**Kick-off: seven-pole cable plug for proportional valves**

Our valve customers need a straight, field-wired plug that brings supply, command and feedback signals to the electronics on a proportional hydraulic valve. Fitters wire it beside the machine with ordinary electrician's tools. We plan 20,000 a year.

**What it mates with.** The valve's receptacle follows EN 175201-804 and has an external 7/8-20 UNEF thread. It takes a 17 mm nose, and its rim comes at most 13.5 mm up that nose. Its key needs a slot 2.4 mm wide, midway between two outer pins. The pins are 1.59 mm thick and end level: six on an 8.4 mm circle and one, protective earth, in the centre.

**Cable.** Screened, 8.5 to 11 mm over the jacket, with seven conductors of 0.5 to 1.5 mm². A pull of 100 N on the cable must not reach the conductors.

**Electrical.** 24 V DC, 3 A per pole. Earth closes first and opens last. Exposed metal and the cable's screen are joined to earth, also when unplugged.

**Use.** It is coupled and uncoupled by hand, with no more than 40 N of push, 500 times in its life. A spanner may be used on the cable entry only.

**Environment.** Outdoors, in spray and hydraulic oil, at -20 to +80 °C, and IP67 when coupled. The outside will be knocked and scratched, and must not start to corrode there.

**Room.** At most 80 mm long without the cable and 32 mm across, because valves sit side by side.

**Mass and cost.** Aim for 150 g, as the plug hangs on a vibrating valve, and for a factory cost of 15 dollars. Where aims conflict, life outdoors comes first, cost second and mass third.

Please come back with a layout, the reasons for it, and an honest verdict on each of these points.

**Design reasoning**

**What pulls on the plug**

The receptacle fixes the front: a 17 mm nose, a 7/8-20 UNEF thread and seven pins 4.2 mm apart. The rest is mine. I take 1.5 N m as a firm hand on the coupling ring, 2 N m by hand on the rear shell and 3 N m by spanner on the cable gland. With force = torque / (0.2 x diameter), these give about 340, 525 and 735 N along the axis. Beside them the 100 N on the cable is small, so tightening sizes the metal.

The fitter must reach seven joints, so the plug opens in the middle. A barrel carries nose and contacts, and a backshell screws on behind and carries the gland. The coupling ring slides on from the rear and is trapped between the barrel's flange and the backshell, without a piece of its own to hold it.

**Seven joints at 4.2 mm**

Screw terminals would suit the fitter best, but the tails are 2.5 mm thick and leave 1.7 mm between them. Not even an M2 screw gets through to the centre one. Crimped contacts need a special tool. So I use solder cups, 1.7 mm wide and 5 mm deep. The last 3 mm of each outer cup is cut open and stands clear of the barrel's end. The earth cup stands 3 mm further out, where an iron reaches it.

Each socket is one piece of phosphor bronze, turned, slit and gold plated. A separate spring sleeve would add a part and a joint to 140,000 contacts a year, and the cost aim rules it out. Two 9 mm tines are closed to 1.4 mm, so a 1.59 mm pin moves each by 0.095 mm. The root stress is 3 x 110,000 x 0.095 x 0.55 / 9² = 213 MPa, well within spring-hard bronze. I estimate 4 N a tine. Fourteen tines at a friction of 0.3 then drag with 17 N, under half the push allowed. The earth socket starts 1.2 mm further forward than the rest.

The sockets stand in a moulded insert of glass-filled, flame-retardant PA6. Moulding suits the volume, and seven deep, stepped holes would be dear to machine. It asks for 0.6 degrees of draft, which thins the wall between the holes to 0.59 mm at the rear. A moulded cap closes the holes. I could let the backshell hold the cap, but then the contacts would be loose just when the fitter is soldering. A ring of stainless spring wire in a groove of the barrel holds them instead.

For the earth bond, a strip of phosphor bronze curls round the earth socket's tail, runs out between two live tails with 0.7 mm to each, and presses on the barrel's bore. Its tag takes the cable's screen. This works with the plug unplugged too.

**Metal that may be scratched**

Die-cast zinc is the obvious choice for ring and backshell. It is lighter, and I estimate it would save 3 dollars a plug. But once the plating is knocked through, zinc lies wet against a brass barrel and corrodes. The brief puts outdoor life first, so all four shell pieces are turned from free-cutting brass C360 and nickel plated. Turning asks for reliefs behind the threads of ring and nut, and for raised bands under the knurls.

The barrel has a 14 mm bore, which leaves 1.5 mm of wall in the nose and 1 mm under the gasket. The key slot keeps its full 2.4 mm width to 13.6 mm, past the deepest position of the rim. The ring pulls on a flange 1 mm thick. With the cable's pull added, its root shears at 440 / (π x 19 x 1) = 7 MPa.

The ring is 29 mm across. Its lip has a 19.2 mm bore, which passes over the barrel's 19.05 mm rear thread at assembly. It slides back 4.8 mm, so the user can find the key first and start the thread afterwards.

**Closing on 8.5 and on 11 mm**

A plain rubber sleeve squeezed endwise is the simplest gland. To close from 12 to 8.5 mm inside a 17.2 mm bore it must shorten by a third, which is nearly 4 mm on a 12 mm sleeve, and then rubber alone carries the pull. I prefer a cage of twelve plastic fingers round the sleeve. A 40 degree cone in the gland nut bends them inward by 2.5 mm over 3 mm of travel, or 2.1 turns, and the sleeve's bore goes from 12 to about 7 mm. Splines in the backshell keep cage and cable from turning with the nut.

The fingers are 1.2 mm thick and about 12 mm long, so they strain by 1.5 x 1.2 x 2.5 / 12² = 3%. That is too near the breaking strain of glass-filled PA6, so the cage is unfilled PA6, moulded. The 17.2 mm bore that holds the cage also sets the gland thread. Pg11 has a core of about 17.3 mm and would leave no wall; Pg13.5 leaves 1 mm. The spigot is thinnest at its neck, 0.85 mm. Nut and cable together load it with up to 835 N over 48 mm², or 17 MPa. The tightened backshell presses on the barrel's bevelled end over a ring only 0.45 mm wide: 525 N over 23 mm², or 23 MPa.

**Three ways in for water**

At the receptacle, a bought flat gasket, 1.5 mm thick, lies before the flange. A rim that reaches 13.3 mm squeezes it by a fifth, and one at 13.5 mm by a third. Between barrel and backshell sits a bought 15.5 x 1 O-ring in a 0.8 mm gap, also squeezed by a fifth. At the cable, the moulded NBR sleeve seals on the jacket, and its foot is pressed into a pocket by the cage. That shuts the path round the outside.

**Putting it together**

Sockets go into the insert from behind, then the cap, then the earth spring. This group slides into the barrel, and the wire ring snaps in behind it. The gasket goes on over the nose. The coupling ring and the O-ring go on from the rear, then the backshell, then cage and sleeve as a pair, and the nut last. In the field, nut, cage, sleeve and backshell go on the cable before soldering.

**Against the brief**

The model below does not yet have the ring's earth contact. That, the hold for wiring and the open points below keep it from release.

- **Receptacle:** met on the sizes given. I want key, pin circle and rim checked on a receptacle before tools are cut.
- **Room:** met. The plug is 72.7 mm long with the nut slack, shorter once it is tight, against 80, and 29 mm across against 32.
- **Mass:** not yet shown, at about 145 g against 150 without the ring's earth contact. With a plain outside of 24.5 mm, the backshell's wall would be 4.45 mm round the wire chamber, and the plug would weigh about 160 g. Boring the chamber out to 19 mm would take off π/4 x (19² - 15.6²) x 13.7 x 0.0085 = 11 g, but it is an undercut behind the barrel's stop. I keep the plain bore, as cost ranks above mass. Instead, the backshell is turned down outside from 24.5 to 21 mm round the chamber, a plain cut that takes off π/4 x (24.5² - 21²) x 13.7 x 0.0085 = 15 g. That leaves about 145 g, to be weighed once the ring has its earth contact.
- **Cost:** not costed. The factory cost at 20,000 a year has to be worked out against the 15 dollars before release. One-piece sockets, moulded insulators and the plain bore serve it; brass works against it.
- **Cable and conductors:** the jacket range is met, as the sleeve's bore runs from 12 to about 7 mm. A stranded 1.5 mm² conductor is about 1.6 mm across and the cups are 1.7 mm wide, so the fit has to be tried with tinned wire. Wiring takes a soldering iron and a spanner, both ordinary tools.
- **Pull of 100 N:** to be tested. 
- **24 V, 3 A:** spacing is 0.7 mm at its least, over the 0.5 mm that IEC 60664-1 asks for at 25 V in a closed housing (pollution degree 2). Heating is to be tested.
- **Earth first:** met, by 1.2 mm, or 1.0 mm with the 0.2 mm of end play behind the cap used up.
- **Metal and screen to earth:** missed on the uncoupled ring, the rest to be tested. The spring joins the barrel and, once soldered on, the screen; the threads pass this on to backshell and nut. The uncoupled ring only lies loosely on the barrel. It needs a spring contact to the barrel that presses wherever it stands; form, cost and drag are to be worked out.
- **Push of 40 N and 500 couplings:** to be tested.
- **Hand coupling, spanner on the cable entry only:** coupling is to be tested, wiring misses as it stands. Only the gland nut has flats, but the fitter's hand must hold the backshell against its 3 N m, more than the 2 N m I take for tightening the backshell. The barrel offers only its smooth nose to hold. The gland must therefore hold and seal at 2 N m, which the pull and IP67 tests have to show. A hold behind the nose has no room, as the ring slides there and must pass over it at assembly, so the wiring instructions have the backshell tightened with the plug coupled, when the receptacle's key holds the barrel. About 8 mm from the axis, that key then takes 2,000 / 8 = 250 N, which is to be checked on a receptacle.
- **IP67, -20 to +80 °C, hydraulic oil, scratched metal:** to be tested.

Some weak spots stay open. Only thread friction holds the coupled ring. A vibration test must show that it stays tight, or the ring needs a detent before release. The backshell has no lock, so the fitter must hold it while slackening the gland, and the same test must cover its thread. The fingers will keep some set after long service, so pull and sealing must also be tested after ageing at 80 °C. The insert is not sealed, so an uncoupled plug is not watertight.

design.py (build123d, millimetres) builds the pieces and their assembly, and ends with product, the parts list, where each made piece names the folder of its shop programs. Its other words: bodies: what moves as one, the first standing still; joins: how the copies of a body hold; joints: a tree, each at 0 in the pose drawn; holds_by: the pair that keeps a setting, or hand, or load; flexible: thin and springy; stops: copies that meet at the end of a range; order: each copy with the way it comes from, and how far; show: about six seconds of the product at work; comes_out: pulls right out; bends: pressed aside as the other moves; yearly: how many are made in a year; spec: the ratings, loads, sizes and flows of such a product.

FILE: design.py
"""Seven-pole (6+PE) cable plug for proportional valves, standing on its nose."""
from math import cos, radians, sin, tan

from build123d import *


# Threads
UNEF_PITCH = 25.4 / 20
COUPLING_D, COUPLING_MINOR = 22.225, 21  # 7/8-20 UNEF, takes the valve's receptacle
BODY_D, BODY_MINOR = 19.05, 17.9  # 3/4-20 UNEF, barrel to backshell
GLAND_D, GLAND_MINOR, GLAND_PITCH = 20.4, 19.2, 25.4 / 18  # Pg13.5, DIN 40430
RELIEF_W = 2  # behind the threads of ring and nut

# Edges, knurls, play and draft
EDGE, KNURL_DEPTH, KNURL_RISE = 0.3, 0.3, 0.1
PLAY, MOULD_PLAY = 0.1, 0.2
DRAFT = 0.6

# Barrel
BARREL_L = 35.5
NOSE_D = 17  # EN 175201-804 plug nose
FLANGE_D, FLANGE_Z, FLANGE_T = 20.6, 14.5, 1  # the front seal is squeezed within the 13.5 that a size 14S nose enters
SLOT_W, SLOT_TURN = 2.4, 210  # takes the receptacle's key
SLOT_L, SLOT_ROUND = FLANGE_Z - PLAY, 0.8  # full width past the receptacle's rim
JOURNAL_D, JOURNAL_TOP, JOURNAL_EDGE = 19, 19.3, 0.4
NECK_D, NECK_TOP = 17.2, 21.4
BODY_THREAD_TOP = 30.5
LAND_D = 17.2  # the body seal's bore, under the thread's core so that the O-ring passes unharmed
PILOT_D = LAND_D - PLAY
BARREL_BORE, LIP_BORE, LIP_H = 14, 12.8, 3
BORE_LEAD = 0.6  # closes the earth spring and the retaining ring on their way in
FRONT_SEAL_ID, FRONT_SEAL_D, FRONT_SEAL_T, FRONT_GROOVE_W = 16, 20, 1.5, 1.6  # captive in a groove behind the nose
BODY_SEAL_ID, CORD = 15.5, 1
BODY_GROOVE_D, BODY_GROOVE_W, BODY_GROOVE_Z = 15.6, 1.3, 33.4
CLIP_GROOVE_D, CLIP_GROOVE_W = 14.8, 0.9  # half the wire deep, as in DIN 7993

# Coupling ring
RING_D, RING_L, RING_ROUND = 29, 12, 2.3
RING_RIM_D, RING_RIM_L = 27.8, 1.7
RING_KNURL_TOP, RING_GROOVES = 6.3, 84
RING_BORE, RING_LIP_T, RING_LIP_EDGE = 19.2, 2.9, 0.2  # the lip bridges the barrel's neck
RING_RELIEF_D = 22.6
RING_PLAIN_D, RING_DEPTH = RING_D - 2 * KNURL_RISE, RING_L - RING_LIP_T
RING_Z = FLANGE_Z + FLANGE_T - RING_DEPTH

# Backshell
SHELL_Z = 23.2
SHELL_D, SHELL_L, SHELL_ROUND, SHELL_EDGE = 24.7, 29.5, 0.7, 0.4
SHELL_KNURL_TOP, SHELL_GROOVES = 10, 72
SHELL_WAIST_D = 21  # turned down round the chamber to save weight
SPIGOT_L, SPIGOT_NECK_D, SPIGOT_NECK_L = 12, 18.9, 2.2
SHELL_THREAD_L, LAND_Z, LAND_LEAD = 7.5, 9.3, 0.6
CHAMBER_D, CHAMBER_L = 15.6, 26  # room for the wires
CABLE_HOLE = 12.5
SEAT_D, SEAT_DEPTH = 17.2, 12  # the cage stands here
SPLINE_D, SPLINE_W, SPLINE_TOP, CHIP_ROOM = 16.8, 1, 3.5, 1.1  # keep cage and cable from turning with the nut
POCKET_D, POCKET_DEPTH = 15.5, 1.6  # takes the cable seal's foot, squeezed by a fifth
SHELL_PLAIN_D, SHELL_STOP = SHELL_D - 2 * KNURL_RISE, BARREL_L - SHELL_Z
SHELL_TOP = SHELL_L + SPIGOT_L
SEAT_Z = SHELL_Z + SHELL_TOP - SEAT_DEPTH

# Gland nut
NUT_Z = 58.7
NUT_D, NUT_L, NUT_ROUND = 22, 14, 3
HEX_AF, HEX_CORNER_D, HEX_Z, HEX_H, HEX_CHAMFER = 23, 25.3, 4.8, 4.8, 25
NUT_DEPTH, NUT_RELIEF_D = 9, 20.6
CONE_D, CONE_ANGLE = GLAND_MINOR, 40  # closes the cage
CONE_SLOPE = tan(radians(CONE_ANGLE))
CONE_TOP = NUT_DEPTH + (CONE_D - CABLE_HOLE) / 2 / CONE_SLOPE

# Cable seal and clamping cage
SEAL_BORE, SEAL_D, SEAL_L = 12, 14.2, 18.6  # passes the thickest cable; ends beyond the fingers, so that their tips sink into it
SEAL_FOOT_T, SEAL_WAIST_D = 2, 13.7
SEAL_END_D = 16  # 70 Shore A; the end thickens outward, so that it closes on a cable of 8
CAGE_D, CAGE_L, CAGE_BASE_H = SPLINE_D - MOULD_PLAY, 16.2, 3
HEAD_D, HEAD_FROM, HEAD_Z, HEAD_LAND = 18.8, 11.5, 15.2, 0.6  # the fingers flare beyond the spigot and thicken where the cone bears
FINGERS, FINGER_GAP, FINGER_ROOT = 12, 1.3, 0.5

# Sockets: size 16, for pins of 1.59; heights count from the mating face
CONTACT_CIRCLE, POLES = 8.4, 6  # EN 175201-804, six round the earth
SOCKET_Z, SOCKET_TOP, EARTH_LEAD, EARTH_PROUD = 2.2, 38.5, 1.2, 3
SOCKET_D, SOCKET_BORE, BORE_TOP = 2.5, 1.7, 12
COLLAR_D, COLLAR_Z, COLLAR_FLAT = 3.2, 12.5, 1.3
SLIT_W, TINE_L, TINE_LEAD = 0.4, 9, 0.2
THROAT_D = 1.4  # the tines are closed to this, and each presses the pin with about 4 N
CUP_DEPTH, CUP_CUT, CUP_EDGE = 5, 3, 0.15  # solder cup for 0.5 to 1.5 mm2
DRILL_POINT = 140
EARTH_Z, EARTH_TOP = SOCKET_Z - EARTH_LEAD, SOCKET_TOP + EARTH_PROUD

# Insert, cap and retaining ring
INSERT_D, INSERT_L = BARREL_BORE - MOULD_PLAY, 25
ENTRY_D, ENTRY_MOUTH, TINE_ROOM, COLLAR_ROOM = 1.9, 2.6, 2.55, 3.35
CAP_T, CAP_HOLE, END_PLAY = 3, SOCKET_D + MOULD_PLAY, 0.1
RIM_H, RIM_T, RIM_FROM, RIM_ARC = 3, 0.9, 76, 282  # bears on the retaining ring; its gap locates the earth spring
CLIP_WIRE, CLIP_ARC = 0.8, 320
CLIP_R = (CLIP_GROOVE_D - CLIP_WIRE) / 2
CLIP_GROOVE_Z = INSERT_L + CAP_T + RIM_H + END_PLAY

# Earth spring: radii and lengths are those of the strip's middle
STRIP_T, STRIP_W, BEND_R = 0.3, 2.8, 0.75
CURL_GRIP, CURL_ARC, CURL_EXIT = 0.08, 270, 60  # the curl is this much under the earth socket's tail
LEAF_AT, LEAF_ARC, LEAF_FREE = 60, 71, 7  # free, the leaf stands 7 degrees further out; it presses the bore with about 3 N
TAG_W, TAG_FOOT_X, EYE_X, EYE_Z, EYE_D, EYE_HOLE = 1.4, 4.4, 6, 11.5, 2.5, 1.4  # solder tag for the cable's screen
CURL_R = (SOCKET_D - CURL_GRIP + STRIP_T) / 2
STRIP_FLAT = (CURL_R + BEND_R) / tan(radians(CURL_EXIT)) - BEND_R / sin(radians(CURL_EXIT))
LEAF_OFFSET = (BEND_R + STRIP_FLAT) / sin(radians(LEAF_AT))
LEAF_R = (BARREL_BORE - STRIP_T) / 2 - LEAF_OFFSET
LEG_FROM = (CURL_R + BEND_R) * sin(radians(CURL_EXIT)) + STRIP_FLAT * cos(radians(CURL_EXIT))
LEG_TO = LEAF_OFFSET * cos(radians(LEAF_AT)) + LEAF_R - BEND_R

ON_BASE = (Align.CENTER, Align.CENTER, Align.MIN)


def half_section(*corners):
    """Half the section of a round piece, from (diameter, height) corners."""
    return Polygon(*[(d / 2, z) for d, z in corners], align=None)


def corner(sketch, d, z):
    return sketch.vertices().sort_by_distance((d / 2, z, 0))[0]


def taper(length):
    """What a diameter loses to draft."""
    return 2 * length * tan(radians(DRAFT))


def straight_knurl(d, top, grooves):
    """V grooves with flat lands between them, which run out at the mouth."""
    with BuildPart() as knurl:
        with BuildSketch():
            with PolarLocations(d / 2, grooves):
                RegularPolygon(KNURL_DEPTH, 4)
        extrude(amount=top)
    return knurl.part


def broach_section():
    """The splined hole that takes the cage's base."""
    with BuildSketch() as section:
        Circle(SPLINE_D / 2)
        with PolarLocations(SPLINE_D / 2, FINGERS, 180 / FINGERS):
            Rectangle(SPLINE_D - POCKET_D + MOULD_PLAY, SPLINE_W, mode=Mode.SUBTRACT)
    return section.sketch


def make_barrel():
    lead = (BODY_D - NECK_D) / 2
    with BuildPart() as barrel:
        with BuildSketch(Plane.XZ) as section:
            half_section(
                (LIP_BORE, 0), (NOSE_D, 0), (NOSE_D, FLANGE_Z), (FLANGE_D, FLANGE_Z), (FLANGE_D, FLANGE_Z + FLANGE_T),
                (JOURNAL_D, FLANGE_Z + FLANGE_T), (JOURNAL_D, JOURNAL_TOP), (NECK_D, JOURNAL_TOP), (NECK_D, NECK_TOP),
                (BODY_D, NECK_TOP + lead), (BODY_D, BODY_THREAD_TOP - (BODY_D - PILOT_D) / 2), (PILOT_D, BODY_THREAD_TOP),
                (PILOT_D, BARREL_L), (BARREL_BORE, BARREL_L), (BARREL_BORE, LIP_H), (LIP_BORE, LIP_H))
            chamfer([corner(section, NOSE_D, 0), corner(section, PILOT_D, BARREL_L)], EDGE)
            chamfer(corner(section, JOURNAL_D, JOURNAL_TOP), JOURNAL_EDGE)
            chamfer(corner(section, BARREL_BORE, BARREL_L), BORE_LEAD)
            # Grooves for the two seals and the retaining ring
            for d0, d1, z, w in ((FRONT_SEAL_ID, NOSE_D, FLANGE_Z - FRONT_GROOVE_W, FRONT_GROOVE_W),
                                 (BODY_GROOVE_D, PILOT_D, BODY_GROOVE_Z, BODY_GROOVE_W),
                                 (BARREL_BORE, CLIP_GROOVE_D, CLIP_GROOVE_Z, CLIP_GROOVE_W)):
                with Locations((d0 / 2, z)):
                    Rectangle((d1 - d0) / 2, w, align=Align.MIN, mode=Mode.SUBTRACT)
        revolve(axis=Axis.Z)
        with BuildSketch(Plane.YZ):
            RectangleRounded(SLOT_W, 2 * SLOT_L, SLOT_ROUND)
        extrude(amount=NOSE_D, mode=Mode.SUBTRACT)
    return barrel.part


def make_coupling_ring():
    relief_z, band_z = RING_DEPTH - RELIEF_W, RING_RIM_L + (RING_D - RING_RIM_D) / 2
    with BuildPart() as ring:
        with BuildSketch(Plane.XZ) as section:
            half_section(
                (COUPLING_D, 0), (RING_RIM_D, 0), (RING_RIM_D, RING_RIM_L), (RING_D, band_z), (RING_D, RING_KNURL_TOP),
                (RING_PLAIN_D, RING_KNURL_TOP + EDGE), (RING_PLAIN_D, RING_L), (RING_BORE, RING_L), (RING_BORE, RING_DEPTH),
                (RING_RELIEF_D, RING_DEPTH), (RING_RELIEF_D, relief_z), (COUPLING_D, relief_z))
            fillet(corner(section, RING_PLAIN_D, RING_L), RING_ROUND)
            chamfer([corner(section, RING_RIM_D, 0), corner(section, RING_BORE, RING_L)], EDGE)
            chamfer(corner(section, RING_BORE, RING_DEPTH), RING_LIP_EDGE)  # clears the radius behind the flange
        revolve(axis=Axis.Z)
        add(straight_knurl(RING_D, RING_KNURL_TOP, RING_GROOVES), mode=Mode.SUBTRACT)
    return ring.part


def make_backshell():
    lead, seat = (GLAND_D - SPIGOT_NECK_D) / 2, SHELL_TOP - SEAT_DEPTH
    with BuildPart() as shell:
        with BuildSketch(Plane.XZ) as section:
            half_section(
                (BODY_D, 0), (SHELL_D, 0), (SHELL_D, SHELL_KNURL_TOP), (SHELL_PLAIN_D, SHELL_KNURL_TOP + EDGE),
                (SHELL_PLAIN_D, SHELL_STOP), (SHELL_WAIST_D, SHELL_STOP), (SHELL_WAIST_D, CHAMBER_L), (SHELL_PLAIN_D, CHAMBER_L),
                (SHELL_PLAIN_D, SHELL_L), (SPIGOT_NECK_D, SHELL_L),
                (SPIGOT_NECK_D, SHELL_L + SPIGOT_NECK_L), (GLAND_D, SHELL_L + SPIGOT_NECK_L + lead), (GLAND_D, SHELL_TOP - lead),
                (SPIGOT_NECK_D, SHELL_TOP), (SEAT_D, SHELL_TOP), (SEAT_D, seat + SPLINE_TOP), (POCKET_D, seat + SPLINE_TOP),
                (POCKET_D, seat + CHIP_ROOM), (SEAT_D, seat + CHIP_ROOM), (SEAT_D, seat), (POCKET_D, seat),
                (POCKET_D, seat - POCKET_DEPTH), (CABLE_HOLE, seat - POCKET_DEPTH), (CABLE_HOLE, CHAMBER_L),
                (CHAMBER_D, CHAMBER_L), (CHAMBER_D, SHELL_STOP), (LAND_D, SHELL_STOP), (LAND_D, LAND_Z), (BODY_MINOR, LAND_Z - LAND_LEAD),
                (BODY_MINOR, SHELL_THREAD_L), (BODY_D, SHELL_THREAD_L))
            fillet(corner(section, SHELL_PLAIN_D, SHELL_L), SHELL_ROUND)
            chamfer(corner(section, SHELL_D, 0), SHELL_EDGE)
            chamfer([corner(section, SHELL_PLAIN_D, SHELL_STOP), corner(section, SHELL_PLAIN_D, CHAMBER_L)], EDGE)
            chamfer(corner(section, SEAT_D, SHELL_TOP), EDGE)
        revolve(axis=Axis.Z)
        with BuildSketch(Plane.XY.offset(seat + CHIP_ROOM)):
            add(broach_section())
        extrude(amount=SPLINE_TOP, mode=Mode.SUBTRACT)
        add(straight_knurl(SHELL_D, SHELL_KNURL_TOP, SHELL_GROOVES), mode=Mode.SUBTRACT)
    return shell.part


def make_gland_nut():
    relief_z, rise = NUT_DEPTH - RELIEF_W, (HEX_CORNER_D - NUT_D) / 2 * tan(radians(HEX_CHAMFER))
    with BuildPart() as nut:
        with BuildSketch(Plane.XZ) as section:
            half_section(
                (GLAND_D, 0), (NUT_D, 0), (NUT_D, HEX_Z), (HEX_CORNER_D, HEX_Z + rise), (HEX_CORNER_D, HEX_Z + HEX_H - rise),
                (NUT_D, HEX_Z + HEX_H), (NUT_D, NUT_L), (CABLE_HOLE, NUT_L), (CABLE_HOLE, CONE_TOP), (CONE_D, NUT_DEPTH),
                (NUT_RELIEF_D, NUT_DEPTH), (NUT_RELIEF_D, relief_z), (GLAND_D, relief_z))
            fillet(corner(section, NUT_D, NUT_L), NUT_ROUND)
            chamfer([corner(section, NUT_D, 0), corner(section, CABLE_HOLE, NUT_L)], EDGE)
        revolve(axis=Axis.Z)
        with BuildSketch():
            RegularPolygon(HEX_AF / 2, 6, major_radius=False)
        extrude(amount=NUT_L, mode=Mode.INTERSECT)
    return nut.part


def tine(mouth, throat):
    """Half a slit tube with a lead-in, leaning inward from its root."""
    closed = (SOCKET_BORE - throat) / 2
    lean = Vector(-closed, 0, -TINE_L)
    with BuildPart() as half:
        with BuildSketch(Plane.XY.offset(mouth + TINE_L)):
            Circle(SOCKET_D / 2)
            Circle(SOCKET_BORE / 2, mode=Mode.SUBTRACT)
            split(bisect_by=Plane.YZ.offset(SLIT_W / 2))
        extrude(amount=lean.length, dir=lean)
        with Locations((-closed, 0, mouth)):
            Cone(SOCKET_BORE / 2 + TINE_LEAD, TINE_LEAD, SOCKET_BORE / 2, align=ON_BASE, mode=Mode.SUBTRACT)
    return half.part


def make_socket(mouth=SOCKET_Z, top=SOCKET_TOP, throat=THROAT_D):
    """Two closed tines in front, a collar with a flat against turning, and a solder cup that opens toward +X."""
    point, cup, root = SOCKET_BORE / 2 / tan(radians(DRILL_POINT / 2)), top - CUP_DEPTH, mouth + TINE_L
    with BuildPart() as socket:
        with BuildSketch(Plane.XZ) as section:
            half_section(
                (SOCKET_BORE, root), (SOCKET_D, root), (SOCKET_D, COLLAR_Z), (COLLAR_D, COLLAR_Z), (COLLAR_D, INSERT_L), (SOCKET_D, INSERT_L),
                (SOCKET_D, top), (SOCKET_BORE, top), (SOCKET_BORE, cup), (0, cup - point), (0, BORE_TOP + point), (SOCKET_BORE, BORE_TOP))
            chamfer(corner(section, SOCKET_D, top), CUP_EDGE)
        revolve(axis=Axis.Z)
        with PolarLocations(0, 2):
            add(tine(mouth, throat))
        with Locations((COLLAR_FLAT, 0, COLLAR_Z), (0, 0, top - CUP_CUT)):
            Box(COLLAR_D, COLLAR_D, INSERT_L - COLLAR_Z, align=(Align.MIN, Align.CENTER, Align.MIN), mode=Mode.SUBTRACT)
    return socket.part


def make_earth_socket():
    """Longer at the front, so that it closes first and opens last, and at the rear, so that an iron reaches its cup."""
    return make_socket(EARTH_Z, EARTH_TOP)


def make_earth_spring():
    """Bonds the shell to earth: a curl grips the earth socket, a leg passes midway between two tails, and a leaf presses the barrel's bore."""
    with BuildPart() as spring:
        with BuildSketch():
            with BuildLine():
                Line((LEG_FROM, 0), (LEG_TO, 0))
                for x, way, angle, r, arc in ((LEG_FROM, -1, -CURL_EXIT, CURL_R, CURL_ARC), (LEG_TO, 1, 90, LEAF_R, LEAF_ARC)):
                    bend = JernArc((x, 0), (way, 0), BEND_R, angle)
                    flat = PolarLine(bend @ 1, STRIP_FLAT, direction=bend % 1)
                    bow = JernArc(flat @ 1, flat % 1, r, arc)
                    PolarLine(bow @ 1, STRIP_FLAT, direction=bow % 1)
            trace(line_width=STRIP_T)
        extrude(amount=STRIP_W, dir=(0, 0, 1))
        with BuildSketch(Plane.XZ):
            Polygon((TAG_FOOT_X - TAG_W / 2, STRIP_W), (TAG_FOOT_X + TAG_W / 2, STRIP_W),
                    (EYE_X + TAG_W / 2, EYE_Z), (EYE_X - TAG_W / 2, EYE_Z), align=None)
            with Locations((EYE_X, EYE_Z)):
                Circle(EYE_D / 2)
                Circle(EYE_HOLE / 2, mode=Mode.SUBTRACT)
        extrude(amount=STRIP_T / 2, both=True)
    return spring.part


def cavity(mouth):
    """The room for one socket: entry cone, room for the tines, and the collar's seat with its flat."""
    with BuildPart() as room:
        with BuildSketch(Plane.XZ):
            half_section(
                (0, 0), (ENTRY_MOUTH, 0), (ENTRY_D, (ENTRY_MOUTH - ENTRY_D) / 2), (ENTRY_D, mouth - MOULD_PLAY),
                (TINE_ROOM, mouth - MOULD_PLAY), (TINE_ROOM + taper(COLLAR_Z - mouth), COLLAR_Z), (0, COLLAR_Z))
        revolve(axis=Axis.Z)
        with BuildSketch(Plane.XY.offset(COLLAR_Z)):
            Circle(COLLAR_ROOM / 2)
            split(bisect_by=Plane.YZ.offset(COLLAR_FLAT + PLAY), keep=Keep.BOTTOM)
        extrude(amount=INSERT_L - COLLAR_Z, taper=-DRAFT)
    return room.part


def make_insert():
    with BuildPart() as insert:
        Cylinder((LIP_BORE - MOULD_PLAY) / 2, LIP_H, align=ON_BASE)
        with BuildSketch():  # the key that lies in the barrel's slot
            Rectangle(INSERT_D, SLOT_W - MOULD_PLAY, align=(Align.MIN, Align.CENTER))
            Circle(INSERT_D / 2, mode=Mode.INTERSECT)
        extrude(amount=LIP_H)
        with BuildSketch(Plane.XY.offset(LIP_H)):
            Circle(INSERT_D / 2)
        extrude(amount=INSERT_L - LIP_H, taper=DRAFT)
        add(cavity(EARTH_Z), mode=Mode.SUBTRACT)
        with PolarLocations(CONTACT_CIRCLE / 2, POLES, 180 / POLES):
            add(cavity(SOCKET_Z), mode=Mode.SUBTRACT)
    return insert.part


def make_insert_cap():
    with BuildPart() as cap:
        with BuildSketch():
            Circle(INSERT_D / 2)
            Circle(CAP_HOLE / 2, mode=Mode.SUBTRACT)
            with PolarLocations(CONTACT_CIRCLE / 2, POLES, 180 / POLES):
                Circle(CAP_HOLE / 2, mode=Mode.SUBTRACT)
        extrude(amount=CAP_T)
        holes = cap.faces().sort_by(Axis.Z)[0].inner_wires()
        chamfer(holes.edges(), (COLLAR_D - CAP_HOLE) / 2)  # leads the tails in
        with BuildSketch(Plane.XZ.rotated((0, 0, RIM_FROM))):
            with Locations((INSERT_D / 2, CAP_T)):
                Trapezoid(RIM_T, RIM_H, 90 - DRAFT, align=(Align.MAX, Align.MIN))
        revolve(axis=Axis.Z, revolution_arc=RIM_ARC)
    return cap.part


def make_retaining_ring():
    with BuildPart() as clip:
        with BuildSketch(Plane.XZ):
            with Locations((CLIP_R, 0)):
                Circle(CLIP_WIRE / 2)
        revolve(axis=Axis.Z, revolution_arc=CLIP_ARC)
    return clip.part


def make_cable_seal():
    """A sleeve with a waist for the cage's base, and a foot that the base presses on the backshell."""
    foot_d, waist_top = POCKET_D - MOULD_PLAY, SEAL_FOOT_T + CAGE_BASE_H
    with BuildPart() as seal:
        with BuildSketch(Plane.XZ) as section:
            half_section(
                (SEAL_BORE, 0), (foot_d, 0), (foot_d, SEAL_FOOT_T), (SEAL_WAIST_D, SEAL_FOOT_T), (SEAL_WAIST_D, waist_top),
                (SEAL_D, waist_top + (SEAL_D - SEAL_WAIST_D) / 2), (SEAL_D, POCKET_DEPTH + HEAD_FROM),
                (SEAL_END_D, POCKET_DEPTH + CAGE_L), (SEAL_END_D, SEAL_L), (SEAL_BORE, SEAL_L))
            chamfer([corner(section, SEAL_END_D, SEAL_L), corner(section, SEAL_BORE, SEAL_L)], EDGE)
        revolve(axis=Axis.Z)
    return seal.part


def make_clamping_cage():
    lean, lip_d = taper(CAGE_L), SEAL_WAIST_D + MOULD_PLAY
    with BuildPart() as cage:
        with BuildSketch(Plane.XZ):
            half_section(
                (lip_d, 0), (CAGE_D, 0), (CAGE_D + taper(HEAD_FROM), HEAD_FROM), (HEAD_D, HEAD_Z - HEAD_LAND), (HEAD_D, HEAD_Z),
                (HEAD_D - 2 * (CAGE_L - HEAD_Z) * CONE_SLOPE, CAGE_L), (SEAL_END_D, CAGE_L), (SEAL_D + taper(HEAD_FROM), HEAD_FROM),
                (SEAL_D, CAGE_BASE_H + (SEAL_D - lip_d) / 2), (lip_d, CAGE_BASE_H))
        revolve(axis=Axis.Z)
        with BuildSketch(Plane.YZ.offset(SEAL_BORE / 2)) as outline:
            with Locations((0, CAGE_BASE_H)):
                Trapezoid(FINGER_GAP + lean, CAGE_L, 90 + DRAFT, align=(Align.CENTER, Align.MIN))
            fillet(outline.vertices().group_by(Axis.Y)[0], FINGER_ROOT)
        gap = extrude(amount=CAGE_D - SEAL_BORE, mode=Mode.PRIVATE)
        with PolarLocations(0, FINGERS, 180 / FINGERS):
            add(gap, mode=Mode.SUBTRACT)
        with BuildSketch():  # the gaps run on through the base as grooves for the backshell's splines
            with PolarLocations((POCKET_D - MOULD_PLAY) / 2, FINGERS, 180 / FINGERS):
                Rectangle(FINGER_GAP, SPLINE_W + MOULD_PLAY, align=(Align.MIN, Align.CENTER))
        extrude(amount=CAGE_L, taper=-DRAFT, mode=Mode.SUBTRACT)
    return cage.part


def make_front_seal():
    with BuildPart() as seal:
        with BuildSketch():
            Circle(FRONT_SEAL_D / 2)
            Circle(FRONT_SEAL_ID / 2, mode=Mode.SUBTRACT)
        extrude(amount=FRONT_SEAL_T)
    return seal.part


def make_body_seal():
    with BuildPart() as o_ring:
        Torus((BODY_SEAL_ID + CORD) / 2, CORD / 2)
    return o_ring.part


if __name__ == "__main__":
    keyed, opposite = Rot(0, 0, SLOT_TURN), Rot(0, 0, SLOT_TURN - 180)
    socket = make_socket()
    assembly = Compound(children=[
        keyed * make_barrel(),  # Barrel-1
        keyed * make_insert(),  # Insert-1
        *[keyed * place * socket for place in PolarLocations(CONTACT_CIRCLE / 2, POLES, 180 / POLES)],  # Socket
        keyed * make_earth_socket(),  # Earth socket-1
        opposite * Pos(0, 0, INSERT_L) * make_insert_cap(),  # Insert cap-1
        opposite * Pos(0, 0, INSERT_L + CAP_T) * make_earth_spring(),  # Earth spring-1
        opposite * Pos(0, 0, CLIP_GROOVE_Z + CLIP_GROOVE_W / 2) * Rot(0, 0, 180 - CLIP_ARC / 2) * make_retaining_ring(),  # Retaining ring-1
        Pos(0, 0, FLANGE_Z - FRONT_SEAL_T) * make_front_seal(),  # Front seal-1
        Pos(0, 0, BODY_GROOVE_Z + BODY_GROOVE_W / 2) * make_body_seal(),  # Body seal-1
        Pos(0, 0, RING_Z) * make_coupling_ring(),  # Coupling ring-1
        Pos(0, 0, SHELL_Z) * make_backshell(),  # Backshell-1
        Pos(0, 0, SEAT_Z - POCKET_DEPTH) * make_cable_seal(),  # Cable seal-1
        Pos(0, 0, SEAT_Z) * make_clamping_cage(),  # Clamping cage-1
        Pos(0, 0, NUT_Z) * make_gland_nut(),  # Gland nut-1
    ])

UP, DOWN = [0, 0, 1], [0, 0, -1]
SOCKETS = [f"Socket-{n + 1}" for n in range(POLES)] + ["Earth socket-1"]
RING_FLOAT = SHELL_Z - RING_Z - RING_L
NUT_TURN = (NUT_Z + NUT_DEPTH - SHELL_Z - SHELL_TOP) / GLAND_PITCH * 360
SHELL_OFF, NUT_OFF = 18 * 360, 8 * 360


def thread(male, d, pitch, z0, z1):
    return {"male": male, "d": d, "pitch": pitch, "from": [0, 0, z0], "to": [0, 0, z1]}


product = {
    "name": "7-pin proportional valve connector",
    "yearly": 20000,
    "pieces": {
        "Barrel": {"folder": "barrel", "material": "brass C360", "finish": "nickel",
                   "threads": [thread(True, BODY_D, UNEF_PITCH, NECK_TOP, BODY_THREAD_TOP)]},
        "Coupling ring": {"folder": "coupling_ring", "material": "brass C360", "finish": "nickel",
                          "threads": [thread(False, COUPLING_D, UNEF_PITCH, 0, RING_DEPTH - RELIEF_W)]},
        "Backshell": {"folder": "backshell", "material": "brass C360", "finish": "nickel",
                      "threads": [thread(False, BODY_D, UNEF_PITCH, 0, SHELL_THREAD_L),
                                  thread(True, GLAND_D, GLAND_PITCH, SHELL_L + SPIGOT_NECK_L, SHELL_TOP)]},
        "Gland nut": {"folder": "gland_nut", "material": "brass C360", "finish": "nickel",
                      "threads": [thread(False, GLAND_D, GLAND_PITCH, 0, NUT_DEPTH - RELIEF_W)]},
        "Socket": {"folder": "socket", "material": "phosphor bronze", "finish": "gold"},
        "Earth socket": {"folder": "earth_socket", "material": "phosphor bronze", "finish": "gold"},
        "Earth spring": {"folder": "earth_spring", "material": "phosphor bronze", "finish": "tin", "flexible": True},
        "Insert": {"folder": "insert", "material": "PA6-GF30 V0", "finish": "black plastic"},
        "Insert cap": {"folder": "insert_cap", "material": "PA6-GF30 V0", "finish": "black plastic"},
        "Retaining ring": {"folder": "retaining_ring", "material": "stainless spring steel 301", "finish": "stainless steel", "flexible": True},
        "Cable seal": {"folder": "cable_seal", "material": "rubber NBR", "finish": "black rubber"},
        "Clamping cage": {"folder": "clamping_cage", "material": "PA6", "finish": "black plastic", "flexible": True},
        "Front seal": {"bought": f"flat gasket {FRONT_SEAL_ID} x {FRONT_SEAL_D} x {FRONT_SEAL_T}, 80 Shore A", "material": "rubber NBR", "finish": "black rubber"},
        "Body seal": {"bought": f"ORING {BODY_SEAL_ID}x{CORD}", "material": "rubber NBR"},
    },
    "bodies": {"plug": ["Barrel-1"], "ring": ["Coupling ring-1"],
               "shell": ["Backshell-1", "Cable seal-1", "Clamping cage-1"], "nut": ["Gland nut-1"]},
    "joins": [["Retaining ring-1", "Barrel-1", "snap"], ["Earth spring-1", "Earth socket-1", "clamp"]],
    "joints": [
        {"name": "coupling", "type": "turn-slide", "on": "plug", "moves": "ring", "at": [0, 0, RING_Z], "axis": UP, "range": [0, RING_FLOAT],
         "holds_by": "hand"},  # free until mated, then held by its thread on the receptacle
        {"name": "backshell", "type": "screw", "on": "plug", "moves": "shell", "at": [0, 0, SHELL_Z], "axis": UP,
         "pitch": UNEF_PITCH, "range": [0, SHELL_OFF], "comes_out": True},
        {"name": "gland", "type": "screw", "on": "shell", "moves": "nut", "at": [0, 0, NUT_Z], "axis": UP,
         "pitch": GLAND_PITCH, "range": [-NUT_TURN, NUT_OFF], "comes_out": True},
    ],
    "stops": [
        {"joint": "coupling.slide", "at": 0, "between": ["Coupling ring-1", "Barrel-1"]},
        {"joint": "coupling.slide", "at": RING_FLOAT, "between": ["Coupling ring-1", "Backshell-1"]},
        {"joint": "backshell", "at": 0, "between": ["Backshell-1", "Barrel-1"]},
        {"joint": "gland", "at": -NUT_TURN, "between": ["Gland nut-1", "Backshell-1"]},
    ],
    "bends": [["Clamping cage-1", "Gland nut-1"], ["Cable seal-1", "Gland nut-1"]],  # the fingers carry the rubber sleeve inward with them
    "order": [
        {"group": "contacts", "steps": [
            {"put": ["Insert-1"]},
            {"put": SOCKETS, "from": UP, "travel": 30},
            {"put": ["Insert cap-1"], "from": UP, "travel": 18},
            {"put": ["Earth spring-1"], "from": UP, "travel": 15}]},
        {"group": "clamp", "steps": [
            {"put": ["Clamping cage-1"]},
            {"put": ["Cable seal-1"], "from": UP, "travel": 19}]},
        {"put": ["Barrel-1"]},
        {"put": ["@contacts"], "from": UP, "travel": 38},
        {"put": ["Retaining ring-1"], "from": UP, "travel": 12},  # squeezed into the bore, it springs into its groove
        {"put": ["Front seal-1"], "from": DOWN, "travel": 18},
        {"put": ["Coupling ring-1"], "from": UP, "travel": 35},
        {"put": ["Body seal-1"], "from": UP, "travel": 10},
        {"put": ["Backshell-1"], "from": UP, "travel": 20},
        {"put": ["@clamp"], "from": UP, "travel": 15},
        {"put": ["Gland nut-1"], "from": UP, "travel": 15},
    ],
    "show": [
        {"move": {"backshell": SHELL_OFF}, "seconds": 1.2},
        {"move": {"backshell": 0}, "seconds": 1.2},
        {"move": {"gland": -NUT_TURN}, "seconds": 1.2},
        {"move": {"coupling.slide": RING_FLOAT}, "seconds": 0.5},
        {"move": {"coupling.slide": 0, "coupling.turn": -RING_FLOAT / UNEF_PITCH * 360}, "seconds": 2},
    ],
    "spec": {"size": [RING_D, RING_D, NUT_Z + NUT_L], "grams": 145, "volts": 24, "ip": 67,
             "loads": [{"on": "Gland nut-1", "newtons": 100, "way": UP}, {"joint": "gland", "newton_metres": 3}, {"joint": "backshell", "newton_metres": 2}],
             "mates": [["Coupling ring-1", "7/8-20"], ["Barrel-1", "EN 175201-804 plug"]]},
}
